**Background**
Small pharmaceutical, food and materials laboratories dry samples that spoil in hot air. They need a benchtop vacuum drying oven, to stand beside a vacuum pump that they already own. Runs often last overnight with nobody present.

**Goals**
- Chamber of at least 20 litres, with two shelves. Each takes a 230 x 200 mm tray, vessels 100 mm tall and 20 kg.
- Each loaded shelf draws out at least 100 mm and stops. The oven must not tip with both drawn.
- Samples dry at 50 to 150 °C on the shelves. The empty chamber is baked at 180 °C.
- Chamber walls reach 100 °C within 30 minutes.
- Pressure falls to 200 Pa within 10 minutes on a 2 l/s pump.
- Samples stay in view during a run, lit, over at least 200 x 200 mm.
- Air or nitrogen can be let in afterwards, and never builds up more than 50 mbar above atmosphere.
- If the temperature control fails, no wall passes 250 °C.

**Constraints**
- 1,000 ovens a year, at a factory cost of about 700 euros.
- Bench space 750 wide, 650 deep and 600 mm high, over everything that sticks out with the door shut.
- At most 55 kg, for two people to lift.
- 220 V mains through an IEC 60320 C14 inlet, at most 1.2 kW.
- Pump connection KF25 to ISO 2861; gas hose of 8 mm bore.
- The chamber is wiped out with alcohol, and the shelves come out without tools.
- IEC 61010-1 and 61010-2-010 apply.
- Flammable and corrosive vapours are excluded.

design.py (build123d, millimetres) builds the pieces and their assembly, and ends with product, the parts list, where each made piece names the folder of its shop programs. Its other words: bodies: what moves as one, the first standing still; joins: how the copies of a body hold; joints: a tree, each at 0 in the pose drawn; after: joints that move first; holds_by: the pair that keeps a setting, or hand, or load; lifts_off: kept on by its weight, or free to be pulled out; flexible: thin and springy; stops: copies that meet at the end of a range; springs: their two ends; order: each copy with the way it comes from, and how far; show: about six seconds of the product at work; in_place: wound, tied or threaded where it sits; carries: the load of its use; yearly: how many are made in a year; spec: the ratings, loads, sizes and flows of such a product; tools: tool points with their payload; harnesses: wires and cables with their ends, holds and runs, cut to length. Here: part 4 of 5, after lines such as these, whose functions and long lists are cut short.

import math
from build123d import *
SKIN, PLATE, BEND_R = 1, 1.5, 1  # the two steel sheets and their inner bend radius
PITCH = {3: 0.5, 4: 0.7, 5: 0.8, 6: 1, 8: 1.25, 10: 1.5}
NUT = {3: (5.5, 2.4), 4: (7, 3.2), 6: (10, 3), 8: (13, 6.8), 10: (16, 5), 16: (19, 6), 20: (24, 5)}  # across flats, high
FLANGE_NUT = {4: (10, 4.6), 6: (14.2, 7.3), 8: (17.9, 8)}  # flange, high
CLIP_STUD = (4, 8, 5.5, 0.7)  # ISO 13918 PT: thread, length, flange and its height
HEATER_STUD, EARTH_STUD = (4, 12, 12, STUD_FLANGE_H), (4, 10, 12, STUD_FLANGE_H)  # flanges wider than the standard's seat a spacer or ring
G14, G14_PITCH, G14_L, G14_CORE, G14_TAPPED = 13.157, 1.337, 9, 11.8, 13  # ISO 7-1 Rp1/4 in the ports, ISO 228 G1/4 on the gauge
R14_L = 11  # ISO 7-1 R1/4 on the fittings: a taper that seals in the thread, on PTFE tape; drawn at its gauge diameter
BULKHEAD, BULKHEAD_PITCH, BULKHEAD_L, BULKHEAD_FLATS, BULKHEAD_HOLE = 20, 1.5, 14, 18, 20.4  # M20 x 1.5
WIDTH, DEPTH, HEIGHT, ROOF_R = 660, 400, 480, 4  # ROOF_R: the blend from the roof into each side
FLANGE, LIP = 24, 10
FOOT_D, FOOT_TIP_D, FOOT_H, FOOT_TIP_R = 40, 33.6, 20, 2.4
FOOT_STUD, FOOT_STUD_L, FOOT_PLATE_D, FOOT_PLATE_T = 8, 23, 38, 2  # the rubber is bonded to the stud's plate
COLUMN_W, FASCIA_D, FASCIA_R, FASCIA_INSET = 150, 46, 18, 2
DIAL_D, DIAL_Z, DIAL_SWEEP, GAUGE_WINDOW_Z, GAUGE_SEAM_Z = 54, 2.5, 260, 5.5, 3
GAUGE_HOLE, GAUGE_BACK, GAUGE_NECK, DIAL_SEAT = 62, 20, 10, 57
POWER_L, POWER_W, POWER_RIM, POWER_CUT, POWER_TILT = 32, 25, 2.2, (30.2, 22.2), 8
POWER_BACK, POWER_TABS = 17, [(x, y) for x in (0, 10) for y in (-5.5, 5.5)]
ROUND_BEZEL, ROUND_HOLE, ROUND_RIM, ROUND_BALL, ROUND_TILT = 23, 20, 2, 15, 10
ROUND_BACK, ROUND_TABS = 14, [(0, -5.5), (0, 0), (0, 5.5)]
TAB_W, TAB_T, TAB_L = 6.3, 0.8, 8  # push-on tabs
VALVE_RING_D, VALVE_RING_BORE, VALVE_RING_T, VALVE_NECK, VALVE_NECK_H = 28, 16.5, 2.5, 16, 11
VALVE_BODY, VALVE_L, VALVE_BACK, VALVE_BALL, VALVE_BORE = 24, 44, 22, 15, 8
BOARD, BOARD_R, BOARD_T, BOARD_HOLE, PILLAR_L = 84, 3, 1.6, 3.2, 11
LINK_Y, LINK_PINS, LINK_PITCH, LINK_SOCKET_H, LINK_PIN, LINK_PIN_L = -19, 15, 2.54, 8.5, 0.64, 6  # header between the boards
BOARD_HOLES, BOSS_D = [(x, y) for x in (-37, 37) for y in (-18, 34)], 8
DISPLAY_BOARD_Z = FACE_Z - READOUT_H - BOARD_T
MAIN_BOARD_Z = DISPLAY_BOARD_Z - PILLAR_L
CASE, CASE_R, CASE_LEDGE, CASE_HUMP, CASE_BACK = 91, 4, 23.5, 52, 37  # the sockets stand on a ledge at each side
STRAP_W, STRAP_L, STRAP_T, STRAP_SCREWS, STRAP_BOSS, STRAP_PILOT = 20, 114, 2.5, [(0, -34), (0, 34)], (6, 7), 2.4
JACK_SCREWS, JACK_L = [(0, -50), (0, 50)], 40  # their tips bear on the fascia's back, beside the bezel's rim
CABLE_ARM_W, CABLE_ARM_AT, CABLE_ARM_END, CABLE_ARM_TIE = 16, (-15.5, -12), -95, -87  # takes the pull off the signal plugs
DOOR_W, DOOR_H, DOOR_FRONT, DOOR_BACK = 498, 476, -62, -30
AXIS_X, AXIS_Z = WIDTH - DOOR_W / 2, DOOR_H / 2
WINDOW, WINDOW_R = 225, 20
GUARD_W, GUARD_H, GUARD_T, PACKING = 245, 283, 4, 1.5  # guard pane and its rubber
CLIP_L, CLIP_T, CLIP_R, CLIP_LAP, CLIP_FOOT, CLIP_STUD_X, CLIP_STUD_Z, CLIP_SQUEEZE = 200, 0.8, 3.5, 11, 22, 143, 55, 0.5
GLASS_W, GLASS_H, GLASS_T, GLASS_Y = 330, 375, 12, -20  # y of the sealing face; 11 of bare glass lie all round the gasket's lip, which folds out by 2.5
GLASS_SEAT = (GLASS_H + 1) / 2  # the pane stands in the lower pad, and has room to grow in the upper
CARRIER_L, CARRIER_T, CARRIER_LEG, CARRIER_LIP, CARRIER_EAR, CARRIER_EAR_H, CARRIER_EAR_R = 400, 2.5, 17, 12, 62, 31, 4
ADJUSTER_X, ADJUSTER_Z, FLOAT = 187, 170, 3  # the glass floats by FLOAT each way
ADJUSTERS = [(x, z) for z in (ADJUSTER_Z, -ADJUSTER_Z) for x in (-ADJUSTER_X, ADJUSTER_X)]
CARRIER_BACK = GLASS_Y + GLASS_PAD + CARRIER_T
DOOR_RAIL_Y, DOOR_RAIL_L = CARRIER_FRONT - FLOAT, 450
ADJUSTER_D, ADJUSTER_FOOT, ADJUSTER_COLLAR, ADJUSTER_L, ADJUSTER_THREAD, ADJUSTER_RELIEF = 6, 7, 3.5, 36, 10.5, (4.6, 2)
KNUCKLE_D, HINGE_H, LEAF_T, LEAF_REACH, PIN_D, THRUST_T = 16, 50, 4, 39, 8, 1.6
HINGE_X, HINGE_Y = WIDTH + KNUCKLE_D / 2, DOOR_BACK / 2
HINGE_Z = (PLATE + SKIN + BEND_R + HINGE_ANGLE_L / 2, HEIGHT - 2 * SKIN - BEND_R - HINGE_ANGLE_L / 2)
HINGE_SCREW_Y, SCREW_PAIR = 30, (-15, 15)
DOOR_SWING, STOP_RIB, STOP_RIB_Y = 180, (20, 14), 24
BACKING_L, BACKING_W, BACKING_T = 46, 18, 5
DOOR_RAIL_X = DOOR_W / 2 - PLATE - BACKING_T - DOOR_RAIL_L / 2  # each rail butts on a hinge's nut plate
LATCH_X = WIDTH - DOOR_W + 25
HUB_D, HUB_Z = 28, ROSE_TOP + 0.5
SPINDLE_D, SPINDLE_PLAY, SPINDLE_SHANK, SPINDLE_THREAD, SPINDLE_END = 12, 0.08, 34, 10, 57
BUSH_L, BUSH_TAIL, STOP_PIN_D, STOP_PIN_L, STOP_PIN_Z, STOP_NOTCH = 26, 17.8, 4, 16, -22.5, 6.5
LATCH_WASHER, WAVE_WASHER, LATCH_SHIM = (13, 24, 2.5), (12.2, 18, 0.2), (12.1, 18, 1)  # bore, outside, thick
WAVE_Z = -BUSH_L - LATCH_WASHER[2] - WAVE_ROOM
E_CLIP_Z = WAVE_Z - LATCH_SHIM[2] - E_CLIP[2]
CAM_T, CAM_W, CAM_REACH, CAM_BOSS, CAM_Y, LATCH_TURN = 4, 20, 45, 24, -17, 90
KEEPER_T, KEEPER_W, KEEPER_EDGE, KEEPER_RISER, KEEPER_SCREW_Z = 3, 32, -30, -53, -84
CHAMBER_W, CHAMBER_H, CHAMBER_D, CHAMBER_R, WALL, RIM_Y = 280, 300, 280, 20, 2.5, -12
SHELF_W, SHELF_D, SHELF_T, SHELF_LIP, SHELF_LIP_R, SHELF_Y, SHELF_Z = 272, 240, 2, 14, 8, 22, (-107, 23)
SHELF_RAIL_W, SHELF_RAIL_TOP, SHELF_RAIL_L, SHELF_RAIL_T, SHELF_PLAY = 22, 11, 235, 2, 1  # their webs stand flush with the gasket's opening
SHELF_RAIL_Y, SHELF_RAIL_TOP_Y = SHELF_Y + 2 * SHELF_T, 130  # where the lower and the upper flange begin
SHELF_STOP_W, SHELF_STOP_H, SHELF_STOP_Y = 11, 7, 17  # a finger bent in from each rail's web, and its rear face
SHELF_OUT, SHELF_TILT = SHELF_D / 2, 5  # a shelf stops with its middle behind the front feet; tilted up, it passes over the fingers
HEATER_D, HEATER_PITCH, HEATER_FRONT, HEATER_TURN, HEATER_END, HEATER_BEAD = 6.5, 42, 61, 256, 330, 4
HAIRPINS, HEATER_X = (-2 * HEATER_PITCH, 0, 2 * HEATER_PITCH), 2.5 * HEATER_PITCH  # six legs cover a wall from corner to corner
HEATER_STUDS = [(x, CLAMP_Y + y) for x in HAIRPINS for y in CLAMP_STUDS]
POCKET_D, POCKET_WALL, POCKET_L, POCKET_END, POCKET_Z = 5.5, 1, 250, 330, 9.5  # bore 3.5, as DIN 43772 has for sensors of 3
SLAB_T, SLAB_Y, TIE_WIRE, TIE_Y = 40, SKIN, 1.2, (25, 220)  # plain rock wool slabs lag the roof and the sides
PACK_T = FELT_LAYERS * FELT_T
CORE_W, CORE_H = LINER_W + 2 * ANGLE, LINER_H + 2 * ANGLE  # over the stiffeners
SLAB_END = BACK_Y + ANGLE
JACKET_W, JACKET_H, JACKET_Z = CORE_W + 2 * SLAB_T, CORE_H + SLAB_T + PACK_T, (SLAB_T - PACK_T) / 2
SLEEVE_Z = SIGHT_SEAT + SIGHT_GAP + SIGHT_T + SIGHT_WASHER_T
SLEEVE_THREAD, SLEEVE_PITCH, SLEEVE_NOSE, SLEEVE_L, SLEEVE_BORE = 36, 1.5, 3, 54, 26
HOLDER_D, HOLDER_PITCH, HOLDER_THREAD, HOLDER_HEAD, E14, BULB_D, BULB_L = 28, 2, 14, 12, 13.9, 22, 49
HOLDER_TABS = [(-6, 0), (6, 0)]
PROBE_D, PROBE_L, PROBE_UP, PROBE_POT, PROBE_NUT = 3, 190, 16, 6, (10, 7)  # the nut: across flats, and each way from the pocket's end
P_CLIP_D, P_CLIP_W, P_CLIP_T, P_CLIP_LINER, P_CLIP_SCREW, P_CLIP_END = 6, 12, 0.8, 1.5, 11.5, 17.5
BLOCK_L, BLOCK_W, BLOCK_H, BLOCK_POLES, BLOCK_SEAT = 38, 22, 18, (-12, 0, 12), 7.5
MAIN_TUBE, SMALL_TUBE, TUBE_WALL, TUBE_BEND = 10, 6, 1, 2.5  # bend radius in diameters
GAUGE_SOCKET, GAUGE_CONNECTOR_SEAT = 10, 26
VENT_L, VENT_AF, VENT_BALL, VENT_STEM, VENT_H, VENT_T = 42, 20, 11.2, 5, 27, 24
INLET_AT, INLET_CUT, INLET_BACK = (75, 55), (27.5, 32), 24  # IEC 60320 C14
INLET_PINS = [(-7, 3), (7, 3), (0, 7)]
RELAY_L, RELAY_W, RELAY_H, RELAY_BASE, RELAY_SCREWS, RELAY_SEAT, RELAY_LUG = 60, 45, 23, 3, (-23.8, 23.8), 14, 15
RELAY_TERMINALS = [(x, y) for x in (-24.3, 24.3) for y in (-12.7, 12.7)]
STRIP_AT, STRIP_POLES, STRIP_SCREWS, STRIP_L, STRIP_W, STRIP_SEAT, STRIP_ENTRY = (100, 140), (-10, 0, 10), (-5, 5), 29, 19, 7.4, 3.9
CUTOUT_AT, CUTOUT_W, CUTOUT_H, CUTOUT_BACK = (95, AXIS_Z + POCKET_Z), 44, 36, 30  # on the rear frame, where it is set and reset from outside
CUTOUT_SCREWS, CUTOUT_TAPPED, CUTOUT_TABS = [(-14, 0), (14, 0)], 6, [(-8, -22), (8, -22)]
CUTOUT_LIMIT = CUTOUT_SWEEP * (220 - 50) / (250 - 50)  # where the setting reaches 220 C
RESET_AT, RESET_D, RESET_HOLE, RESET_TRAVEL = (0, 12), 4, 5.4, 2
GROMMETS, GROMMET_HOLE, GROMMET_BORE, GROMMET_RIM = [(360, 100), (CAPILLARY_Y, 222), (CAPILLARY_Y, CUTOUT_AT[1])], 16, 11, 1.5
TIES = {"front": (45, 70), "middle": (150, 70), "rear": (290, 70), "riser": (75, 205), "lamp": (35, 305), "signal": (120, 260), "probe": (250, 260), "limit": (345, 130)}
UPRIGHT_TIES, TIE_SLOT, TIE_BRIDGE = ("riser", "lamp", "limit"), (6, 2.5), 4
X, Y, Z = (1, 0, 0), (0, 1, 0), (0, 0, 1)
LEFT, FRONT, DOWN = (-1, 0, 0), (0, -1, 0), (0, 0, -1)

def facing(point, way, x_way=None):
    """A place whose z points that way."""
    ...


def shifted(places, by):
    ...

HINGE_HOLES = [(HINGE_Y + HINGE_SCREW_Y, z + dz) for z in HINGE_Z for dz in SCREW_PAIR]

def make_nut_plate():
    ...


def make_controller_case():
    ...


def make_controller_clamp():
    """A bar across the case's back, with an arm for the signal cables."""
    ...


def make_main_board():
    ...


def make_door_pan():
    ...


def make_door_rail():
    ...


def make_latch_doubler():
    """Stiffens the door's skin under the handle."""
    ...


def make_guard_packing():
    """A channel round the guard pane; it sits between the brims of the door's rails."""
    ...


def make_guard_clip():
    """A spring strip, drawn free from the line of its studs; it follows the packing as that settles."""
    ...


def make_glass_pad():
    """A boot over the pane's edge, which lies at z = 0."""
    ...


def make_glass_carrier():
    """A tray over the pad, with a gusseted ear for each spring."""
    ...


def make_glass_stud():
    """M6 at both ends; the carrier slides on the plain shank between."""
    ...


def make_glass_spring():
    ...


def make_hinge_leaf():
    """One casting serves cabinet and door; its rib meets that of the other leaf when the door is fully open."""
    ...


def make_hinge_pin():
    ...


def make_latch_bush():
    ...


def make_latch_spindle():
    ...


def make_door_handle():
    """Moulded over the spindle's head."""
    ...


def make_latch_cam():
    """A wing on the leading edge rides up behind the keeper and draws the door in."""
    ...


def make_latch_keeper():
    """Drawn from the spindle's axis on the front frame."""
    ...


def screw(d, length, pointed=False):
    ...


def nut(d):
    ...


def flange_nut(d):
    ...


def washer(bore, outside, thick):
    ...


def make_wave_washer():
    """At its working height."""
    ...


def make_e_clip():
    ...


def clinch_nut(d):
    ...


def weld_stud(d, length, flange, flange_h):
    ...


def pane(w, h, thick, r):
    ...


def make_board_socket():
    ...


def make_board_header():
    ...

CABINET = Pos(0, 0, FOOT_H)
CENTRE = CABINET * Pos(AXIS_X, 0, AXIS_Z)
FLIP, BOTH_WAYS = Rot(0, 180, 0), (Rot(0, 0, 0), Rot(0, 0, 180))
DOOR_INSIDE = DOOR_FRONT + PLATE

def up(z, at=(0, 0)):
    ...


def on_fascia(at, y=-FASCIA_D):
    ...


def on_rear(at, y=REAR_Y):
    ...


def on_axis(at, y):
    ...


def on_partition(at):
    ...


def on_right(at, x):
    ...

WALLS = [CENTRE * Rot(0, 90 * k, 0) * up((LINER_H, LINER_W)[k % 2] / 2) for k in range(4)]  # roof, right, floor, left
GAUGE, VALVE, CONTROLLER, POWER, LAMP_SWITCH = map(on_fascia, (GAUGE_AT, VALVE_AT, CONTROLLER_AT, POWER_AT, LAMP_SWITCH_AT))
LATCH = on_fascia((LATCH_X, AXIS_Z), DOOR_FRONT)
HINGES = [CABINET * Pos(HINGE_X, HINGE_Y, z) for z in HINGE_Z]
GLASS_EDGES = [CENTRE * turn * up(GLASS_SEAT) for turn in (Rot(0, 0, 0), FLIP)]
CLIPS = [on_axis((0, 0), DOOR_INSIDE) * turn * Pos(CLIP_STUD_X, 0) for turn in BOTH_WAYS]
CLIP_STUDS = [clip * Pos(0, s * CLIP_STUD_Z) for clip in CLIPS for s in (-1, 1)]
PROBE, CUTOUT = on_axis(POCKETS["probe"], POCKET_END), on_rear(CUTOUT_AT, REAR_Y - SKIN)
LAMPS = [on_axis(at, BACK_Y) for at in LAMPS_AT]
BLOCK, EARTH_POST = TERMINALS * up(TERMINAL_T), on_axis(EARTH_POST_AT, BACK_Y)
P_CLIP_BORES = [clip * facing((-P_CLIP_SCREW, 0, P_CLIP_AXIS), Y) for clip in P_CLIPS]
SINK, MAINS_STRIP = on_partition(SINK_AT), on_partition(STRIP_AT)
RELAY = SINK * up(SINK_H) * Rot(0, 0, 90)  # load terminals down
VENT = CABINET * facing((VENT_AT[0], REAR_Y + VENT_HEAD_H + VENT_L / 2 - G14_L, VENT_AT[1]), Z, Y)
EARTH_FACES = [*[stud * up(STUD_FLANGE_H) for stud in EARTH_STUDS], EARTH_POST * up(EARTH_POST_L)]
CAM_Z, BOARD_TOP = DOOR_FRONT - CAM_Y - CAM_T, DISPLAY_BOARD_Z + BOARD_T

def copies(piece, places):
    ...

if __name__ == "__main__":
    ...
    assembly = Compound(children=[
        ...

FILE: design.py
        CONTROLLER * up(MAIN_BOARD_Z) * FLIP * make_main_board(),  # Main board-1
        CONTROLLER * up(DISPLAY_BOARD_Z, (0, LINK_Y)) * FLIP * make_board_socket(),  # Board socket-1
        CONTROLLER * up(MAIN_BOARD_Z, (0, LINK_Y)) * make_board_header(),  # Board header-1
        CONTROLLER * make_controller_case(),  # Controller case-1
        *copies(screw(3, 12), [CONTROLLER * up(-CASE_LEDGE, at) * FLIP for at in BOARD_HOLES]),  # Case screw
        CONTROLLER * make_controller_clamp(),  # Controller clamp-1
        *copies(screw(2.9, 9.5, True), [CONTROLLER * up(-CASE_BACK - STRAP_T, at) * FLIP for at in STRAP_SCREWS]),  # Clamp screw
        *copies(screw(4, JACK_L), [CONTROLLER * up(-SKIN - JACK_L, at) * FLIP for at in JACK_SCREWS]),  # Jack screw
        *copies(nut(4), [CONTROLLER * up(-CASE_BACK, at) for at in JACK_SCREWS]),  # Jack nut

        CENTRE * make_door_pan(),  # Door pan-1
        *copies(make_nut_plate(), [on_right((HINGE_Y - HINGE_SCREW_Y, z), WIDTH - PLATE - BACKING_T) for z in HINGE_Z]),  # Nut plate
        CABINET * Pos(LATCH_X, DOOR_INSIDE, AXIS_Z) * make_latch_doubler(),  # Latch doubler-1
        *copies(make_door_rail(), [on_axis((DOOR_RAIL_X, s * ADJUSTER_Z), DOOR_INSIDE) * Rot(0, 0, 90) for s in (1, -1)]),  # Door rail
        *copies(clinch_nut(6), [on_axis(at, DOOR_RAIL_Y - PLATE) * FLIP for at in ADJUSTERS]),  # Rail nut
        on_axis((0, 0), DOOR_INSIDE) * make_guard_packing(),  # Guard packing-1
        on_axis((0, 0), DOOR_INSIDE + PACKING) * pane(GUARD_W, GUARD_H, GUARD_T, WINDOW_R),  # Guard pane-1
        *copies(make_guard_clip(), CLIPS),  # Guard clip
        *copies(weld_stud(*CLIP_STUD), CLIP_STUDS),  # Clip stud
        *copies(flange_nut(4), [stud * up(CLIP_T) for stud in CLIP_STUDS]),  # Clip nut
        on_axis((0, GLASS_H / 2 - GLASS_SEAT), GLASS_Y - GLASS_T) * pane(GLASS_W, GLASS_H, GLASS_T, 3),  # Sealing pane-1
        *copies(make_glass_pad(), GLASS_EDGES),  # Glass pad
        *copies(make_glass_carrier(), GLASS_EDGES),  # Glass carrier
        *copies(make_glass_stud(), [on_axis(at, DOOR_RAIL_Y) for at in ADJUSTERS]),  # Glass stud
        *copies(make_glass_spring(), [on_axis(at, DOOR_RAIL_Y + ADJUSTER_COLLAR) for at in ADJUSTERS]),  # Glass spring
        *copies(flange_nut(6), [on_axis(at, CARRIER_BACK + FLOAT) for at in ADJUSTERS]),  # Adjuster nut
        *copies(make_hinge_leaf(), [hinge * Rot(a, 0, 0) for a in (0, 180) for hinge in HINGES]),  # Hinge leaf
        *copies(make_hinge_pin(), HINGES),  # Hinge pin
        *copies(washer(8.4, KNUCKLE_D, THRUST_T), [hinge * up(-THRUST_T / 2) for hinge in HINGES]),  # Hinge washer
        *copies(screw(5, 12), [on_right(at, WIDTH + LEAF_T) for at in HINGE_HOLES + shifted(HINGE_HOLES, (-2 * HINGE_SCREW_Y, 0))]),  # Hinge screw
        LATCH * make_latch_bush(),  # Latch bush-1
        LATCH * up(HUB_Z - LATCH_WASHER[2]) * washer(*LATCH_WASHER),  # Latch washer-1
        LATCH * make_latch_spindle(),  # Latch spindle-1
        LATCH * make_door_handle(),  # Door handle-1

        LATCH * facing((0, SPINDLE_D / 2 - 1, STOP_PIN_Z), FRONT) * washer(0.6 * STOP_PIN_D, STOP_PIN_D, STOP_PIN_L),  # Stop pin-1
        LATCH * up(-BUSH_L) * FLIP * washer(*LATCH_WASHER),  # Friction washer-1
        LATCH * up(WAVE_Z) * make_wave_washer(),  # Wave washer-1
        LATCH * up(WAVE_Z) * FLIP * washer(*LATCH_SHIM),  # Latch shim-1
        LATCH * up(E_CLIP_Z) * Rot(0, 0, 180) * make_e_clip(),  # Spindle clip-1
        LATCH * up(CAM_Z) * make_latch_cam(),  # Latch cam-1
        *copies(nut(10), [LATCH * up(z) for z in (CAM_Z + CAM_T, CAM_Z - NUT[10][1])]),  # Cam nut
        CABINET * Pos(LATCH_X, 0, AXIS_Z) * make_latch_keeper(),  # Latch keeper-1
        *copies(screw(5, 12), [on_fascia((LATCH_X, AXIS_Z + KEEPER_SCREW_Z + z), -KEEPER_T) for z in SCREW_PAIR]),  # Keeper screw
    ])


# ======== Product

def each(name, last, first=1):
    return [f"{name}-{k}" for k in range(first, last + 1)]


def on_wall(name, k, count=len(HEATER_STUDS)):
    return each(name, (k + 1) * count, k * count + 1)


def point(place):
    return [round(v, 3) for v in place.position]


def made(material, finish, *names, **more):
    return {name: {"folder": name.lower().replace(" ", "_"), "material": material, "finish": finish, **more} for name in names}


def stock(size, *names, **more):
    return {name: {"bought": size, **more} for name in names}


def unit(name, material, finish, grams, *threads):
    return {"bought": name, "material": material, "finish": finish, "grams": grams, **({"threads": list(threads)} if threads else {})}


def thread(male, d, pitch, start, end, way=Z, at=(0, 0, 0)):
    return {"male": male, "d": d, "pitch": pitch, "from": list(Vector(at) + Vector(way) * start), "to": list(Vector(at) + Vector(way) * end)}


def pipe_thread(male, start, end, way=Z, at=(0, 0, 0)):
    return thread(male, G14, G14_PITCH, start, end, way, at)


def taper_thread(shoulder=0, way=Z):
    return {**pipe_thread(True, shoulder, shoulder - R14_L, way), "taper": "1:16"}


def fitting_unit(kind, d, grams):
    return unit(f"compression {kind} R1/4 male x {d} tube, brass, with PTFE tape", "brass", "brass", grams, taper_thread())


def slab_unit(width, grams):
    return unit(f"rock wool slab {width:g} x {SLAB_END - SLAB_Y:.0f} x {SLAB_T}, 100 kg/m3, faced with aluminium foil", "rock wool felt", "aluminium", grams)


def stud_unit(material, d, length, flange, flange_h):
    return unit(f"weld stud M{d} x {length}, flange {flange} x {flange_h}, {material}", material, "stainless steel" if material == INOX else "copper plated steel",
                round(0.006 * (d * d * length + flange * flange * flange_h), 1), thread(True, d, PITCH[d], flange_h, length))


def pillar_unit(d, length, metal, grams):
    return unit(f"male-female hexagon standoff M{d} x {length} + {2 * d}, {NUT[d][0]} across flats, {metal}", metal, metal, grams,
                thread(True, d, PITCH[d], 0, -2 * d), thread(False, d, PITCH[d], length, length - 2 * d))


def joined(how, firsts, seconds):
    """Shares the first copies out evenly among the second."""
    return [[a, seconds[k * len(seconds) // len(firsts)], how] for k, a in enumerate(firsts)]


def put(names, way=None, travel=30):
    return {"put": [names] if isinstance(names, str) else names, **({"from": way, "travel": travel} if way else {})}


def put_shelf(name, z):
    """Tilted up on its heel, drawn until its rear lip is free of the upper flanges, and lifted over the fingers."""
    rear = SHELF_Y + SHELF_D
    return {"put": [name], "turn": {"at": point(CENTRE * Pos(0, rear - 2 * SHELF_T, z + SHELF_T)), "axis": LEFT, "angle": SHELF_TILT},
            "path": [[0, SHELF_RAIL_TOP_Y - rear - 2 * SHELF_T, 0], [0, 0, SHELF_STOP_H + SHELF_PLAY], [0, DOOR_BACK - SHELF_RAIL_TOP_Y, 0]]}


def group(name, *steps):
    return {"group": name, "steps": list(steps)}


STEEL, INOX, ALLOY, WHITE = "steel DC01", "stainless steel 304", "aluminium 5052-H32", "#ececee paint"
OUTWARD = (Z, X, DOWN, LEFT)  # from the chamber's four walls
GAUGE_UNIT = "panel vacuum gauge 60, 0 to -0.1 MPa, front flange, back entry G1/4"
VALVE_UNIT = "panel ball valve Rp1/4, three-way, common port at the back, shut at mid-turn, bore 8, PTFE seats, for vacuum"
VENT_UNIT = "mini ball valve R1/4 male with PTFE tape to Rp1/4 female, bore 6, T handle"
CUTOUT_UNIT = "capillary thermal cut-out, set from 50 to 250 C, manual reset, opens if its tube breaks, 16 A 250 V, bulb 3 x 180, tube 400, 6.3 tabs"
POWER_UNIT = "lit rocker switch 32 x 25 with a rocker of 21 x 17, 2-pole, 16 A, 230 V"
ROUND_UNIT = "lit round rocker switch 23 with a rocker of 15, 230 V lamp, 10 A 250 V"
BULB_UNIT = "oven bulb 15 W, 230 V, E14, 22 x 49, 300 C"
RELAY_UNIT = "zero-crossing solid state relay 25 A, 380 V AC, input 3 to 32 V DC, screw terminals"
FOOT_UNIT = f"rubber foot with stud {FOOT_D} x {FOOT_H}, M{FOOT_STUD} x {FOOT_STUD_L}, 75 kg"
P_CLIP_UNIT = f"P-clip {P_CLIP_D} mm, stainless band 12 wide, silicone lining, 230 C, M4"
UPPER_UNIT, LOWER_UNIT = (f"red LED display, 4 digits of {high} mm, common cathode" for high in (14, 10))
KEY_COPIES = ["Set key-1", *each("Arrow key", 3)]
SHELF_RAILS = [*each("Shelf rail", 2), *each("Left shelf rail", 2)]
SLABS = ["Roof insulation-1", *each("Side insulation", 2)]
PUMPING, SHUT, VENTING = 0, 90, 180  # the front lever
DOOR_OPEN = {"latch": LATCH_TURN, "door": 110}  # enough to load
IN_CHAMBER = point(CENTRE * Pos(0, CHAMBER_D / 4, CHAMBER_H / 4))


# ======== Wiring

def terminals(on, by, out, places, **more):
    """Single wire ends side by side, numbered from 1."""
    middle = sum((place.position for place in places), Vector()) / len(places)
    return {"on": on, "by": by, "at": point(Pos(middle)), "out": out, "pins": {str(n): point(place) for n, place in enumerate(places, 1)}, **more}


def earth_ring(on, face, out, axis, under=0):
    return terminals(on, "ring M4", out, [face * up(under * TAB_T)], row=axis)


def strip_side(side):
    return terminals("Terminal strip-1", "ferrule", (0, 0, side), [MAINS_STRIP * Pos(-x, side * STRIP_W / 2, STRIP_ENTRY) for x in STRIP_POLES])


def block_side(side):
    return terminals("Ceramic terminal block-1", "ferrule", (0, 0, side), [BLOCK * Pos(-x, side * BLOCK_W / 2, BLOCK_SEAT) for x in BLOCK_POLES])


def tie(name, bundle):
    return {"tie": "Partition-1", "at": point(on_partition(TIES[name]) * up(bundle / 2)), "along": Z if name in UPRIGHT_TIES else Y}


def clipped(n):
    bore = P_CLIP_BORES[n - 1]
    return {"by": f"P-clip liner-{n}", "at": point(bore), "along": point(Pos(bore.z_axis.direction))}


def through(grommet):
    """Off the partition, and round into a grommet."""
    return [point(on_partition(GROMMETS[grommet]) * up(z, (x, 0))) for x, z in ((LEAD_OFF, LEAD_OFF), (0, 0), (0, -LEAD_OFF))]


def sleeved(*via):
    """In glass-fibre sleeving."""
    return {"via": list(via), "cover": "white sleeve"}


def mains(net, start, end, amps):
    return [net, start, end, f"1 mm2 {COLOURS[net]} silicone", amps]


def hot_wire(net, start, end, amps):
    """Nickel in mica tape under a glass braid, 450 C, with nickel-plated steel receptacles."""
    return [net, start, end, f"1 mm2 {COLOURS.get(net, 'white')} nickel mica", amps]


LEAD_OFF = 25  # by which wires are led clear of sheets and edges
COLOURS = {"L": "brown", "L1": "brown", "N": "blue", "N1": "blue", "HEAT": "black", "LOAD": "red", "LAMP": "grey", "PE": "green-yellow"}
HEATER_A, LAMP_A, BOARD_A, TOTAL_A = 4.55, 0.14, 0.03, 4.72  # LAMP_A: both lamps
HEATER_TABS = {f"{wall}_{side}": terminals(f"Heater-{k + 1}", "spade 6.3", Y, [WALLS[k] * Pos(x, HEATER_END + HEATER_BEAD + TAB_L, HEATER_D / 2)], row=OUTWARD[k])
               for k, wall in enumerate(("roof", "right", "floor", "left")) for side, x in zip("ab", (-HEATER_X, HEATER_X))}
INLET_TABS = [on_rear(INLET_AT) * up(-INLET_BACK - TAB_L, at) for at in INLET_PINS]

PROTECTIVE_EARTH = {
    "name": "Protective earth", "after": "Relay screw-2",
    "ends": {"inlet": terminals("Mains inlet-1", "spade 6.3", FRONT, INLET_TABS[2:], row=X), "base": earth_ring("Earth stud-1", EARTH_FACES[0], Y, Z)},
    "runs": [["inlet", 100, "base"]],
    "wires": [mains("PE", "inlet.1", "base.1", 0)],
}

# The heaters' two leads rise in the left clips, the lamps' in the right; the upper lamp is fed from the lower one's tabs. No wire enters the insulation.
CHAMBER_LOOM = {
    "name": "Chamber loom", "after": "Main elbow-1",
    "ends": {
        "block": block_side(1), "first": HEATER_TABS["left_b"], "last": HEATER_TABS["roof_a"],
        **{name: terminals(f"Lamp holder-{k}", "spade 6.3", Y, [LAMPS[k - 1] * up(SLEEVE_Z + SLEEVE_L + HOLDER_HEAD + TAB_L, at) for at in HOLDER_TABS], row=X)
           for k, name in enumerate(("upper", "lower"), 1)},
    },
    "holds": {name: clipped(n) for n, name in enumerate(("left_middle", "right_middle", "left_high", "right_high"), 2)},
    "runs": [["block", 105, "left_middle", 111, "left_high", 85, "last"], ["left_high", 110, "first"], ["block", 105, "right_middle", 111, "right_high", 125, "upper"],
             ["right_middle", 125, "lower"]],
    "wires": [hot_wire("LOAD", "block.2", "first.1", HEATER_A), hot_wire("N1", "block.1", "last.1", HEATER_A),
              hot_wire("LAMP", "block.3", "lower.1", LAMP_A), hot_wire("N1", "block.1", "lower.2", LAMP_A),
              hot_wire("LAMP", "lower.1", "upper.1", LAMP_A / 2), hot_wire("N1", "lower.2", "upper.2", LAMP_A / 2)],
}

# Links across three of the chamber's corners put the heaters in series: left, floor, right, roof
HEATER_LINKS = [{
    "name": f"Heater link {n}", "after": "Main elbow-1",
    "ends": {start: HEATER_TABS[start], end: HEATER_TABS[end]},
    "runs": [[start, 85, end]],
    "wires": [hot_wire(f"LINK{n}", f"{start}.1", f"{end}.1", HEATER_A)],
} for n, (start, end) in enumerate((("left_a", "floor_b"), ("floor_a", "right_b"), ("right_a", "roof_b")), 1)]

POWER_LOOM = {
    "name": "Power loom", "after": "Fascia screw-6",
    "ends": {
        "inlet": terminals("Mains inlet-1", "spade 6.3", FRONT, INLET_TABS[:2], row=X),
        "switch": terminals("Power switch-1", "spade 6.3", Y, [POWER * up(-POWER_BACK - TAB_L, at) for at in POWER_TABS], row=X),
        **{name: terminals("Relay terminals-1", "fork M4", DOWN, [RELAY * up(RELAY_LUG, at)], row=LEFT) for name, at in zip(("relay_in", "relay_out"), RELAY_TERMINALS)},
        "strip": strip_side(-1), "block": block_side(-1),
        "cutout": terminals("Thermal cut-out-1", "spade 6.3", DOWN, [CUTOUT * Pos(x, -CUTOUT_H / 2 - TAB_L, z) for x, z in CUTOUT_TABS], row=X),
        "base_front": earth_ring("Earth stud-2", EARTH_FACES[1], FRONT, Z), "base_rear": earth_ring("Earth stud-2", EARTH_FACES[1], Y, Z, under=1),
        "fascia": earth_ring("Earth stud-3", EARTH_FACES[2], Z, Y), "chamber": earth_ring("Earth post-1", EARTH_FACES[3], LEFT, Y),
    },
    "holds": {"front": tie("front", 7), "middle": tie("middle", 7.5), "rear": tie("rear", 7.5), "limit": tie("limit", 5), "clip": clipped(1),
              "branch": {"at": point(on_partition((STRIP_AT[0], TIES["middle"][1])) * up(STRIP_ENTRY)), "along": Y},
              "fork": {"at": point(on_partition(TIES["rear"]) * up(LIP, (-1.5 * LEAD_OFF, 0))), "along": Y}},
    "runs": [
        ["switch", 110, "front", 56, "branch", 51, "middle", 141, "rear", 115, "inlet"], ["branch", 60, "strip"],
        ["rear", 40, "fork", 70, "limit", 115, "cutout"], sleeved("fork", 280, *through(0), "clip"), ["clip", 75, "block"], ["clip", 65, "chamber"],
        ["relay_in", 120, "middle"], ["relay_out", 140, "rear"], ["fascia", 140, "front"], ["base_front", 115, "middle"], ["base_rear", 105, "rear"],
    ],
    "wires": [
        mains("L", "inlet.1", "switch.2", TOTAL_A), mains("N", "inlet.2", "switch.1", TOTAL_A),
        mains("L1", "switch.4", "strip.1", TOTAL_A), mains("N1", "switch.3", "strip.2", TOTAL_A),
        mains("L1", "strip.1", "relay_in.1", HEATER_A), mains("HEAT", "relay_out.1", "cutout.1", HEATER_A),
        mains("LOAD", "cutout.2", "block.2", HEATER_A), mains("LAMP", "strip.3", "block.3", LAMP_A), mains("N1", "strip.2", "block.1", TOTAL_A),
        mains("PE", "base_front.1", "fascia.1", 0), mains("PE", "base_rear.1", "chamber.1", 0),
    ],
}

INSTRUMENT_LOOM = {
    "name": "Instrument loom", "after": "Fascia screw-6",
    "ends": {"strip": strip_side(1), "board": {"board": "Main board-1", "ref": "J1"},
             "switch": terminals("Lamp switch-1", "spade 4.8", Y, [LAMP_SWITCH * up(-ROUND_BACK - TAB_L, at) for at in ROUND_TABS], row=Z)},
    "holds": {"riser": tie("riser", 7), "lamp": tie("lamp", 5.5)},
    "runs": [["strip", 60, "riser", 112, "lamp", 95, "switch"], ["riser", 110, "board"]],
    "wires": [mains("L1", "strip.1", "board.1", BOARD_A), mains("N1", "strip.2", "board.3", BOARD_A),
              mains("L1", "strip.1", "switch.1", LAMP_A), mains("LAMP", "switch.2", "strip.3", LAMP_A), mains("N1", "strip.2", "switch.3", 0.001)],
}

SIGNAL_LOOM = {
    "name": "Signal loom", "after": "Fascia screw-6",
    "ends": {"output": {"board": "Main board-1", "ref": "J2"}, "input": {"board": "Main board-1", "ref": "J3", "fitted_in_place": True},
             "relay": terminals("Relay terminals-1", "fork M3", Z, [RELAY * up(RELAY_LUG, at) for at in RELAY_TERMINALS[2:]], row=LEFT),
             "sensor": {"on": "Temperature probe-1", "by": "lead", "at": point(PROBE * up(PROBE_UP)), "out": Y}},
    "holds": {"arm": {"tie": "Controller clamp-1", "at": point(CONTROLLER * up(CABLE_ARM_TIE, CABLE_ARM_AT) * Pos(-3, 0)), "along": Y},
              "signal": tie("signal", 6), "probe": tie("probe", 4.5)},
    "runs": [["input", 69, "arm", 147, "signal", 131, "probe", 274, *through(1), "sensor"],
             {"via": ["output", 70, "arm"], "cover": "twisted"}, {"via": ["signal", 115, "relay"], "cover": "twisted"}],
    "wires": [["SSR+", "output.1", "relay.1", "0.25 mm2 red", 0.012], ["SSR-", "output.2", "relay.2", "0.25 mm2 black", 0.012]],
    "cables": [{"kind": "3x0.25 screened PTFE cable", "d": 4.2, "from": "input", "to": "sensor",
                "cores": [["RTD_A", "1", "1", "white", 0.001], ["RTD_B", "2", "2", "red", 0.001], ["RTD_C", "3", "3", "red", 0.001], ["GND", "4", "S", "screen", 0]]}],
}


# ======== Description

product = {
    "name": "Benchtop vacuum drying oven",
    "yearly": 1000,
    "pieces": {
        **made(STEEL, WHITE, "Base", "Base rail", "Front frame", "Partition", "Rear frame", "Shell", "Left panel", "Panel tongue", "Rear cover",
               "Fascia", "Fascia cap", "Door pan", "Door rail"),
        **made("mild steel S235", WHITE, "Hinge angle", "Nut plate", "Keeper strip", "Latch doubler"),
        **made("mild steel S235", "zinc steel", "Latch cam", "Latch keeper", "Bench bracket"),
        **made(INOX, "stainless steel", "Liner", "Liner back", "Mouth beam", "Mouth post", "Wall stiffener", "Back stiffener", "Chamber leg",
               "Shelf rail", "Port stub", "Lamp port", "Pump port", "Terminal plate", "Glass carrier", "Hinge leaf", "Controller clamp"),
        **made(INOX, "stainless steel", "Tie wire", flexible=True),
        **made("aluminium 6061-T6", "aluminium", "Lamp sleeve"),
        **made("stainless steel 303", "stainless steel", "Hinge pin", "Latch spindle", "Glass stud"),
        **made("spring steel", "zinc steel", "Glass spring"),
        **made("stainless spring steel 301", "stainless steel", "Guard clip"),
        **made("stainless spring steel 301", "stainless steel", "Heater clamp", flexible=True),
        **made(ALLOY, "aluminium", "Shelf"),
        **made("aluminium 6063-T6", "aluminium", "Heat sink"),
        **made("copper", "copper", "Suction line", "Pump line", "Gauge line", "Vent line"),
        **made("brass C360", "brass", "Vent socket", "Limit stop"),
        **made("brass C360", "chrome", "Latch bush"),
        **made(INOX, "stainless steel", "Rim ring", "Sensor pocket", "Earth post", "Left shelf rail"),
        **made("felt", "white felt", "Mouth insulation", "Floor insulation", "Back insulation"),  # needled E-glass felt for 550 C, faced with aluminium foil
        **made("G10 laminate", "#9a9a5a plastic", "Insulating pad"),
        **made("PTFE", "white plastic", "Sight washer"),
        **made("silicone", "black rubber", "Gasket", "Guard packing", "Glass pad"),
        **made("silicone", "#1f93a3 rubber", "Set key", folder="key"),
        **made("silicone", "black rubber", "Arrow key", folder="key"),
        **made("PA6-GF30", "#1553b8 plastic", "Door handle"),
        **made("acetal (POM)", "black plastic", "Valve lever", "Valve ring"),
        **made("PC", "#1a3778 plastic", "Overlay"),
        **made("PC", "#948d96 plastic", "Controller face"),
        **made("ABS V0", "#6f6b68 plastic", "Controller bezel", "Controller case"),
        **made("FR4", "green plastic", "Display board", "Main board"),
        **stock("ISO7045 M3x6", "Gauge screw"),
        **stock("ISO7045 M3x10", "Strip screw"),
        **stock("ISO7045 M3x12", "Block screw", "Case screw"),
        **stock("ISO7045 M4x6", "Cover screw", "Fascia screw", "Cut-out screw"),
        **stock("ISO7045 M4x8", "Sink screw", "Relay screw", "P-clip screw", "Bracket screw"),
        **stock("ISO7045 M4x10", "Plate screw"),
        **stock("ISO7045 M4x40", "Jack screw"),
        **stock("ISO7045 M5x12", "Hinge screw", "Keeper screw"),
        **stock("ISO7045 M6x12", "Leg screw"),
        **stock("ISO4026 M3x6", "Lever screw"),
        **stock("TAPPING 2.9x9.5", "Clamp screw"),
        **stock("CLINCH M3", "Strip nut", "Gauge nut"),
        **stock("CLINCH M4", "Cover nut", "Sink nut", "Fascia nut", "Bracket nut"),
        **stock("CLINCH M6", "Rail nut"),
        **stock("CLINCH M6", "Leg nut", material="stainless steel 420", finish="stainless steel"),  # hardened, to clinch into stainless sheet
        **stock("ISO4032 M3", "Lever nut"),
        **stock("ISO4032 M4", "Earth nut", "Jack nut"),
        **stock("ISO4035 M10", "Cam nut"),
        **stock("ISO7089 M8", "Hinge washer", material="brass", finish="brass"),
        **stock("ISO7089 M12", "Friction washer"),
        **stock("DIN6799 10", "Spindle clip"),
        **stock("INSERT M3x4", "Bezel insert"),
        **stock("ORING 24x2.5", "Sight O-ring", material="rubber FKM"),
        "Heater stud": stud_unit(INOX, *HEATER_STUD),
        "Earth stud": stud_unit("mild steel S235", *EARTH_STUD),
        "Clip stud": stud_unit("mild steel S235", *CLIP_STUD),
        "Heater spacer": unit("round spacer M4 x 5, plain, outside 8, stainless", "stainless steel", "stainless steel", 1.4),
        "Heater nut": unit("flange nut M4, DIN 6923, serrated, A2", "stainless steel", "stainless steel", 1.5, thread(False, 4, PITCH[4], 0, FLANGE_NUT[4][1])),
        "Clip nut": unit("flange nut M4, DIN 6923, zinc plated", "steel", "zinc steel", 1.5, thread(False, 4, PITCH[4], 0, FLANGE_NUT[4][1])),
        "Adjuster nut": unit("all-metal flange lock nut M6, DIN 6927, A2", "stainless steel", "stainless steel", 3.9, thread(False, 6, PITCH[6], 0, FLANGE_NUT[6][1])),
        "Stop pin": unit("spring pin 4 x 16, ISO 8752", "spring steel", "blackened steel", 1),  # drawn without its slit
        **{name: unit("toothed lock washer M4, DIN 6797 A, zinc plated", "spring steel", "zinc steel", 0.11) for name in ("Earth washer", "Cover washer", "Plate washer")},
        "Wave washer": {**unit("wave spring washer 12 x 18 x 0.2, for 12 mm shaft, 25 N", "spring steel", "blackened steel", 0.22), "flexible": True},
        "Latch shim": unit("shim ring 12 x 18 x 1, steel, DIN 988", "steel", "steel", 1.1),
        "Panel shim": unit("shim ring 20 x 28 x 2, steel, DIN 988", "steel", "steel", 4.7),
        "Panel nut": unit("panel nut M20x1.5, hexagon 24, 5 thick, brass", "brass", "nickel", 5, thread(False, BULKHEAD, BULKHEAD_PITCH, 0, NUT[BULKHEAD][1])),
        "Valve nut": unit("panel nut M16x1, hexagon 19, 6 thick, brass", "brass", "chrome", 6, thread(False, VALVE_NECK, 1, 0, NUT[VALVE_NECK][1])),
        "Terminal pillar": pillar_unit(4, PACK_T, "stainless steel", 10.1),
        "Board pillar": pillar_unit(3, PILLAR_L, "brass", 2.4),
        "Latch washer": unit("PTFE washer 13 x 24 x 2.5", "PTFE", "white plastic", 2),
        "Foot": unit(FOOT_UNIT, "rubber", "black rubber", 23),
        "Foot stud": unit(FOOT_UNIT, "steel", "zinc steel", 25.4, thread(True, FOOT_STUD, PITCH[FOOT_STUD], 0, FOOT_STUD_L)),
        "Foot nut": unit("serrated flange nut M8, class 8, zinc plated, DIN 6923", "steel", "zinc steel", 7.9, thread(False, FOOT_STUD, PITCH[FOOT_STUD], 0, FLANGE_NUT[FOOT_STUD][1])),
        "Sealing pane": unit(f"toughened glass pane {GLASS_W} x {GLASS_H} x {GLASS_T}, ground edges", "glass", "clear", 3710),
        "Guard pane": unit(f"toughened glass pane {GUARD_W} x {GUARD_H} x {GUARD_T}, ground edges", "glass", "clear", 690),
        "Sight glass": unit("borosilicate sight glass 32 x 5", "glass", "clear", 9),
        "Roof insulation": slab_unit(JACKET_W, 469),
        "Side insulation": slab_unit(CORE_H + PACK_T, 434),
        "Heater": unit("tubular heating element 55 V 250 W, insulated for four in series on the mains, 6.5 stainless sheath, six legs, cold ends of 60, 6.3 tabs", "stainless steel", "stainless steel", 250),
        "Thermal cut-out": unit(CUTOUT_UNIT, "steatite ceramic", "white ceramic", 70, *[thread(False, 4, PITCH[4], 0, -CUTOUT_TAPPED, at=(*at, 0)) for at in CUTOUT_SCREWS]),
        "Cut-out spindle": unit(CUTOUT_UNIT, "brass", "brass", 2.5),
        "Cut-out button": unit(CUTOUT_UNIT, "PA6", "red plastic", 0.2),
        "Cut-out capillary": {**unit(CUTOUT_UNIT, "stainless steel", "stainless steel", 11), "flexible": True},
        "Temperature probe": unit(f"temperature probe Pt100, mineral insulated, 3 x 190, compression nut for {POCKET_D} tube, cable, 400 C", "stainless steel", "stainless steel", 18),
        "Lamp holder": unit("ceramic lamp holder E14, M28x2 barrel, 6.3 tabs, 300 C", "ceramic", "white ceramic", 35,
                            thread(True, HOLDER_D, HOLDER_PITCH, 0, -HOLDER_THREAD), thread(False, E14, 2.82, -HOLDER_THREAD, 4)),
        "Bulb cap": unit(BULB_UNIT, "brass", "nickel", 4, thread(True, E14, 2.82, 5, 18)),
        "Bulb": unit(BULB_UNIT, "glass", "clear glass", 5),
        "Ceramic terminal block": unit("ceramic terminal block, 3 poles, 4 mm2, 450 V, 350 C", "steatite ceramic", "white ceramic", 38),
        "Terminal strip": unit("screw terminal strip, 3 poles of 4 mm2, 450 V, 32 A", "PA6", "white plastic", 11),
        "Relay base": unit(RELAY_UNIT, "aluminium", "aluminium", 20.5),
        "Solid state relay": unit(RELAY_UNIT, "PBT-GF30", "white plastic", 75),
        "Relay terminals": unit(RELAY_UNIT, "brass", "nickel", 7.6),
        "Mains inlet": unit("IEC appliance inlet C14, 10 A, with fuse, snap-in, 1 mm panel", "PA6", "black plastic", 17),
        "Grommet": {**unit("rubber grommet for a 16 mm hole, 16 x 11, 1 mm panel", "silicone", "black rubber", 1), "flexible": True},
        "P-clip": unit(P_CLIP_UNIT, "stainless steel", "stainless steel", 4.4),
        "P-clip liner": {**unit(P_CLIP_UNIT, "silicone", "#a5442e rubber", 0.5), "flexible": True},
        "Main elbow": fitting_unit("elbow", MAIN_TUBE, 60),
        "Small elbow": fitting_unit("elbow", SMALL_TUBE, 50),
        "Pump connector": fitting_unit("fitting", MAIN_TUBE, 42),
        "Vent connector": fitting_unit("fitting", SMALL_TUBE, 34),
        "Gauge connector": unit("compression fitting G1/4 female x 6 tube, brass", "brass", "brass", 42, pipe_thread(False, 0, GAUGE_SOCKET)),
        "Gauge sealing ring": unit("flat sealing ring 5 x 11 x 2, copper, for a G1/4 gauge", "copper", "copper", 1.3),
        "Hose barb": unit("hose barb fitting R1/4, hose 8 mm, straight, brass, with PTFE tape", "brass", "brass", 25, taper_thread()),
        "Vent valve": unit(VENT_UNIT, "brass", "nickel", 62, taper_thread(R14_L - VENT_L / 2, X), pipe_thread(False, VENT_L / 2, VENT_L / 2 - G14_L - 1, X)),
        "Vent handle": unit(VENT_UNIT, "aluminium", "red paint", 7),
        "Vacuum valve": unit(VALVE_UNIT, "brass", "nickel", 245, thread(True, VALVE_NECK, 1, 0, VALVE_NECK_H),
                             *[pipe_thread(False, VALVE_L / 2, VALVE_L / 2 - G14_L - 1, way, (0, 0, -VALVE_BACK)) for way in (Y, FRONT, DOWN)]),
        "Valve ball": unit(VALVE_UNIT, "stainless steel", "stainless steel", 16),
        "Vacuum gauge": unit(GAUGE_UNIT, "stainless steel", "chrome", 150, pipe_thread(True, -GAUGE_BACK - GAUGE_NECK, -GAUGE_BACK - GAUGE_NECK - G14_L)),
        "Gauge dial": unit(GAUGE_UNIT, "aluminium", "#b4c2d4 paint", 4),
        "Gauge pointer": unit(GAUGE_UNIT, "aluminium", "black paint", 0.3),
        "Gauge window": unit(GAUGE_UNIT, "PC", "clear", 5),
        "Power switch": unit(POWER_UNIT, "PA6", "black plastic", 11),
        "Power rocker": unit(POWER_UNIT, "PC", "#d8180e plastic", 4),
        "Lamp switch": unit(ROUND_UNIT, "PA6", "black plastic", 5),
        "Lamp rocker": unit(ROUND_UNIT, "PC", "#a01014 plastic", 2),
        "Upper display": unit(UPPER_UNIT, "PC", "#2a0c0c plastic", 8),
        "Upper digits": unit(UPPER_UNIT, "acrylic", "red, lit", 0.1),
        "Lower display": unit(LOWER_UNIT, "PC", "#2a0c0c plastic", 5),
        "Lower digits": unit(LOWER_UNIT, "acrylic", "red, lit", 0.1),
        "Status LED": unit("tower LED 2 mm, red, 2 V 10 mA", "acrylic", "#4a1418 plastic", 0.1),
        "Board socket": unit("board socket strip 1x15, 2.54 mm pitch, 8.5 high", "PBT-GF30", "black plastic", 0.9),
        "Board header": unit("pin header 1x15, 2.54 mm pitch, straight", "PBT-GF30", "black plastic", 0.8),
    },
    "bodies": {
        "cabinet": ["Base-1"],
        "door": ["Door pan-1", *each("Door rail", 2), *each("Rail nut", 4), *each("Nut plate", 2), "Latch doubler-1", "Guard packing-1", "Guard pane-1", *each("Guard clip", 2),
                 *each("Clip stud", 4), *each("Clip nut", 4), *each("Glass stud", 4), *each("Glass spring", 4),
                 *each("Adjuster nut", 4), *each("Hinge leaf", 4, 3), *each("Hinge screw", 8, 5), "Latch bush-1", "Latch washer-1", "Panel nut-3"],
        "glass": ["Sealing pane-1", *each("Glass pad", 2), *each("Glass carrier", 2)],
        "handle": ["Latch spindle-1", "Door handle-1", "Stop pin-1", "Friction washer-1", "Wave washer-1", "Latch shim-1", "Spindle clip-1", "Latch cam-1", *each("Cam nut", 2)],
        "lower shelf": ["Shelf-1"],
        "upper shelf": ["Shelf-2"],
        "valve lever": ["Valve ball-1", "Valve lever-1", "Lever nut-1", "Lever screw-1"],
        "vent handle": ["Vent handle-1"],
        "pointer": ["Gauge pointer-1"],
        "power rocker": ["Power rocker-1"],
        "lamp rocker": ["Lamp rocker-1"],
        "cut-out spindle": ["Cut-out spindle-1", "Limit stop-1"],
        "cut-out button": ["Cut-out button-1"],
    },
    "joins": [
        # spot and plug welds
        *joined("weld", [*each("Base rail", 2), "Front frame-1", "Partition-1", "Rear frame-1", "Shell-1"], ["Base-1"]),
        *joined("weld", ["Partition-1", "Shell-1", *each("Hinge angle", 2), "Keeper strip-1"], ["Front frame-1"]),
        *joined("weld", ["Partition-1", "Shell-1"], ["Rear frame-1"]),
        ["Panel tongue-1", "Left panel-1", "weld"],
        *joined("weld", [*each("Door rail", 2), *each("Nut plate", 2), "Latch doubler-1"], ["Door pan-1"]),
        # TIG; the chamber's seams are tight from the inside, and stitched on the outside
        *joined("weld", each("Fascia cap", 2), ["Fascia-1"]),
        *joined("weld", each("Base rail", 2), ["Partition-1"]),
        *joined("weld", each("Door rail", 2), ["Nut plate-2", "Nut plate-1"]),
        *joined("weld", ["Rim ring-1", *each("Sensor pocket", 2)], ["Liner-1"]),
        *joined("weld", ["Liner back-1", *each("Mouth beam", 2), *each("Mouth post", 2), *each("Wall stiffener", 8), *each("Chamber leg", 2), *SHELF_RAILS], ["Liner-1"]),
        *joined("weld", 2 * each("Mouth post", 2), each("Mouth beam", 2)),
        *joined("weld", each("Wall stiffener", 8), ["Mouth beam-1", "Mouth post-1", "Mouth beam-2", "Mouth post-2"]),
        *joined("weld", [*each("Back stiffener", 2), *each("Port stub", 2), *each("Lamp port", 2), "Earth post-1"], ["Liner back-1"]),
        # stud welds
        *[["Liner-1", stud, "weld"] for stud in each("Heater stud", 4 * len(HEATER_STUDS))],
        *joined("weld", ["Base-1", "Base-1", "Fascia-1"], each("Earth stud", 3)),
        *[["Door pan-1", stud, "weld"] for stud in each("Clip stud", 4)],
        # clinch nuts
        *joined("press", [*each("Cover nut", 9), *each("Bracket nut", 4)], ["Rear frame-1"]),
        *joined("press", [*each("Sink nut", 2), *each("Strip nut", 2)], ["Partition-1"]),
        *joined("press", [*each("Fascia nut", 6), *each("Gauge nut", 3)], ["Fascia-1"]),
        *joined("press", each("Leg nut", 4), each("Chamber leg", 2)),
        *joined("press", each("Rail nut", 4), each("Door rail", 2)),
        # pins and inserts
        *joined("press", each("Hinge pin", 2), each("Hinge leaf", 2)),
        ["Stop pin-1", "Latch spindle-1", "press"],
        *joined("press", each("Bezel insert", 4), ["Controller bezel-1"]),  # knurled, and melted in with a hot tip
        # rubber that is pushed on by hand, and hugs its seat
        *joined("press", each("Glass pad", 2), ["Sealing pane-1"]),
        *joined("press", each("Glass pad", 2), each("Glass carrier", 2)),
        ["Gasket-1", "Liner-1", "press"],
        # each fitting's nut swages an olive onto the tube, and can be undone
        *joined("crimp", ["Main elbow-1", "Pump connector-2", "Main elbow-2", "Pump connector-1", "Small elbow-1", "Gauge connector-1", "Small elbow-2", "Vent connector-1"],
                ["Suction line-1", "Pump line-1", "Gauge line-1", "Vent line-1"]),
        ["Temperature probe-1", "Sensor pocket-1", "crimp"],

        ["Door handle-1", "Latch spindle-1", "overmould"],
        *[[wire, slab_copy, "tie"] for wire in each("Tie wire", 2) for slab_copy in SLABS],
        *joined("snap", ["Power switch-1", "Lamp switch-1"], ["Fascia-1"]),
        *joined("snap", each("Grommet", 3), ["Partition-1"]),
        ["Mains inlet-1", "Rear frame-1", "snap"],
        *joined("glue", 2 * each("Insulating pad", 2), each("Base rail", 2)),
        ["Overlay-1", "Fascia-1", "glue"],
        ["Limit stop-1", "Cut-out spindle-1", "glue"],  # with the scale at 220 and the finger on its tooth
        ["Controller face-1", "Controller bezel-1", "glue"],
        *joined("glue", ["Relay base-1", "Relay terminals-1"], ["Solid state relay-1"]),  # one unit, potted by its maker
        *joined("solder", ["Upper display-1", "Lower display-1", *each("Status LED", 5), "Board socket-1"], ["Display board-1"]),
        ["Board header-1", "Main board-1", "solder"],
    ],
    "joints": [
        {"name": "door", "type": "hinge", "on": "cabinet", "moves": "door", "at": point(HINGES[0]), "axis": Z, "range": [0, DOOR_SWING], "after": {"latch": LATCH_TURN}, "lifts_off": True},
        {"name": "latch", "type": "hinge", "on": "door", "moves": "handle", "at": point(LATCH), "axis": FRONT, "range": [0, LATCH_TURN], "holds_by": ["Friction washer-1", "Latch bush-1"]},
        # the pane floats on its springs: vacuum draws it onto the gasket's nose, and gas over 20 mbar lifts it off the lip and escapes;
        # both happen with the door latched, and with it open the springs hold the pane against its nuts
        {"name": "glass", "type": "slide", "on": "door", "moves": "glass", "at": point(CENTRE * Pos(0, GLASS_Y)), "axis": Y, "range": [-FLOAT, FLOAT], "after": DOOR_OPEN},
        *[{"name": name, "type": "slide", "on": "cabinet", "moves": name, "at": point(CENTRE * Pos(0, SHELF_Y, z)), "axis": FRONT, "range": [0, SHELF_OUT], "after": DOOR_OPEN}
          for name, z in zip(("lower shelf", "upper shelf"), SHELF_Z)],
        # the front lever pumps, shuts and vents; the valve on the rear inlet stays open, and is set once to throttle the air or inert gas
        {"name": "vacuum valve", "type": "hinge", "on": "cabinet", "moves": "valve lever", "at": point(VALVE), "axis": FRONT, "range": [PUMPING, VENTING], "holds_by": ["Valve ball-1", "Vacuum valve-1"]},
        {"name": "vent", "type": "hinge", "on": "cabinet", "moves": "vent handle", "at": point(VENT), "axis": Z, "range": [0, 90], "holds_by": ["Vent handle-1", "Vent valve-1"]},
        {"name": "gauge", "type": "hinge", "on": "cabinet", "moves": "pointer", "at": point(GAUGE), "axis": FRONT, "range": [0, DIAL_SWEEP], "holds_by": "load"},
        {"name": "power", "type": "hinge", "on": "cabinet", "moves": "power rocker", "at": point(POWER * up(POWER_RIM / 2)), "axis": DOWN, "range": [0, 2 * POWER_TILT], "holds_by": ["Power rocker-1", "Power switch-1"]},
        {"name": "lamp", "type": "hinge", "on": "cabinet", "moves": "lamp rocker", "at": point(LAMP_SWITCH), "axis": LEFT, "range": [0, 2 * ROUND_TILT], "holds_by": ["Lamp rocker-1", "Lamp switch-1"]},
        {"name": "limit", "type": "hinge", "on": "cabinet", "moves": "cut-out spindle", "at": point(CUTOUT), "axis": Y, "range": [0, CUTOUT_LIMIT], "holds_by": ["Cut-out spindle-1", "Thermal cut-out-1"]},
        {"name": "reset", "type": "slide", "on": "cabinet", "moves": "cut-out button", "at": point(CUTOUT * up(0, RESET_AT)), "axis": FRONT, "range": [0, RESET_TRAVEL],
         "holds_by": ["Cut-out button-1", "Thermal cut-out-1"]},
    ],
    "stops": [
        {"joint": "door", "at": DOOR_SWING, "between": ["Hinge leaf-3", "Hinge leaf-1"]},
        {"joint": "door", "at": 0, "between": ["Sealing pane-1", "Gasket-1"]},
        *[{"joint": "latch", "at": at, "between": ["Stop pin-1", "Latch bush-1"]} for at in (0, LATCH_TURN)],
        {"joint": "glass", "at": FLOAT, "between": ["Glass carrier-1", "Adjuster nut-1"]},
        {"joint": "glass", "at": -FLOAT, "between": ["Glass carrier-1", "Door rail-1"]},
        {"joint": "limit", "at": CUTOUT_LIMIT, "between": ["Limit stop-1", "Rear frame-1"]},
        *[{"joint": name, "at": at, "between": [f"Shelf-{k}", f"Shelf rail-{k}"]} for k, name in enumerate(("lower shelf", "upper shelf"), 1) for at in (0, SHELF_OUT)],
    ],

    "springs": [{"copy": copy, "from": ["door", point(on_axis(at, DOOR_RAIL_Y + ADJUSTER_COLLAR))], "to": ["glass", point(on_axis(at, CARRIER_BACK - CARRIER_T))]}
                for copy, at in zip(each("Glass spring", 4), ADJUSTERS)],
    "tools": [{"on": copy, "at": point(CENTRE * Pos(0, SHELF_Y + SHELF_D / 2, z)), "payload_kg": 20} for copy, z in zip(each("Shelf", 2), SHELF_Z)],
    "carries": [{"on": [copy], "newtons": 200} for copy in each("Shelf", 2)],
    # Supplies: mains, 220 V, 4.7 A, from the C14 inlet through its 6.3 A fuse and the two-pole power switch to the terminal strip;
    #   5 V, 0.3 A, from the module on the main board, for both boards and the relay's input.
    # Heaters, 4 x 250 W of 12.1 ohms in series, 4.55 A: strip, solid state relay, thermal cut-out, ceramic block.
    #   No wall heats unless the left one does, which is first in the string and carries both sensors: an open element or a lost spade stops all four.
    #   The cut-out is set 20 K over the working temperature, and once open stays so until its button is pressed.
    # Lamps, 2 x 15 W, 0.14 A: strip, lamp switch, ceramic block, lower holder, upper holder.
    # Sensor: Pt100 on the heated wall, beside the cut-out's bulb; three wires and a screen, to J3 of the main board; J2 switches the relay's input with 5 V, 12 mA.
    # Earth: the inlet to its own stud; the fascia by wire; the chamber, and the sheaths clamped to it, by wire to its welded post;
    #   each ring under a toothed washer and nut; rear cover and left panel by toothed washers that bite through the coat;
    #   the door, which carries nothing electric, by its hinges alone.
    # Two wires that share a terminal are crimped together, in a twin ferrule or in one receptacle.
    "harnesses": [PROTECTIVE_EARTH, CHAMBER_LOOM, *HEATER_LINKS, POWER_LOOM, INSTRUMENT_LOOM, SIGNAL_LOOM],
    # Cabinet, fascia, door and left panel are coated, and the chamber is passivated and leak-tested, once their welds are made.
    "order": [
        put("Base-1"), put(each("Earth stud", 2), Z),
        group("front", put("Front frame-1"), put([*each("Hinge angle", 2), "Keeper strip-1"], Y)), put("@front", FRONT),
        group("partition", put("Partition-1"), put([*each("Sink nut", 2), *each("Strip nut", 2)], X)), put("@partition", Y, DEPTH),
        group("rear", put("Rear frame-1"), put(each("Cover nut", 9), FRONT), put(each("Bracket nut", 4), Z)), put("@rear", Y),
        {"put": each("Base rail", 2), "path": [[0, 0, FLANGE], [WIDTH, 0, 0]]}, put("Shell-1", Z, HEIGHT),
        # the feet go on the coated cabinet; their nuts come in through the left side and the rear opening
        *[put([foot, stud], DOWN) for foot, stud in zip(each("Foot", 4), each("Foot stud", 4))],
        {"put": each("Foot nut", 2), "path": [[0, 0, FOOT_STUD_L], [-COLUMN_W, 0, 0]]},
        {"put": each("Foot nut", 4, 3), "path": [[0, 0, FOOT_STUD_L], [-FOOT_D, 0, 0], [0, DEPTH, 0]]},
        put(each("Bench bracket", 2), DOWN), put(each("Bracket screw", 4), DOWN),

        *[group(f"leg {k}", put(f"Chamber leg-{k}"), put(each("Leg nut", 2 * k, 2 * k - 1), Z)) for k in (1, 2)],
        *[group(f"lamp {k}", put(f"Lamp holder-{k}"), put([f"Bulb cap-{k}", f"Bulb-{k}"], FRONT)) for k in (1, 2)],
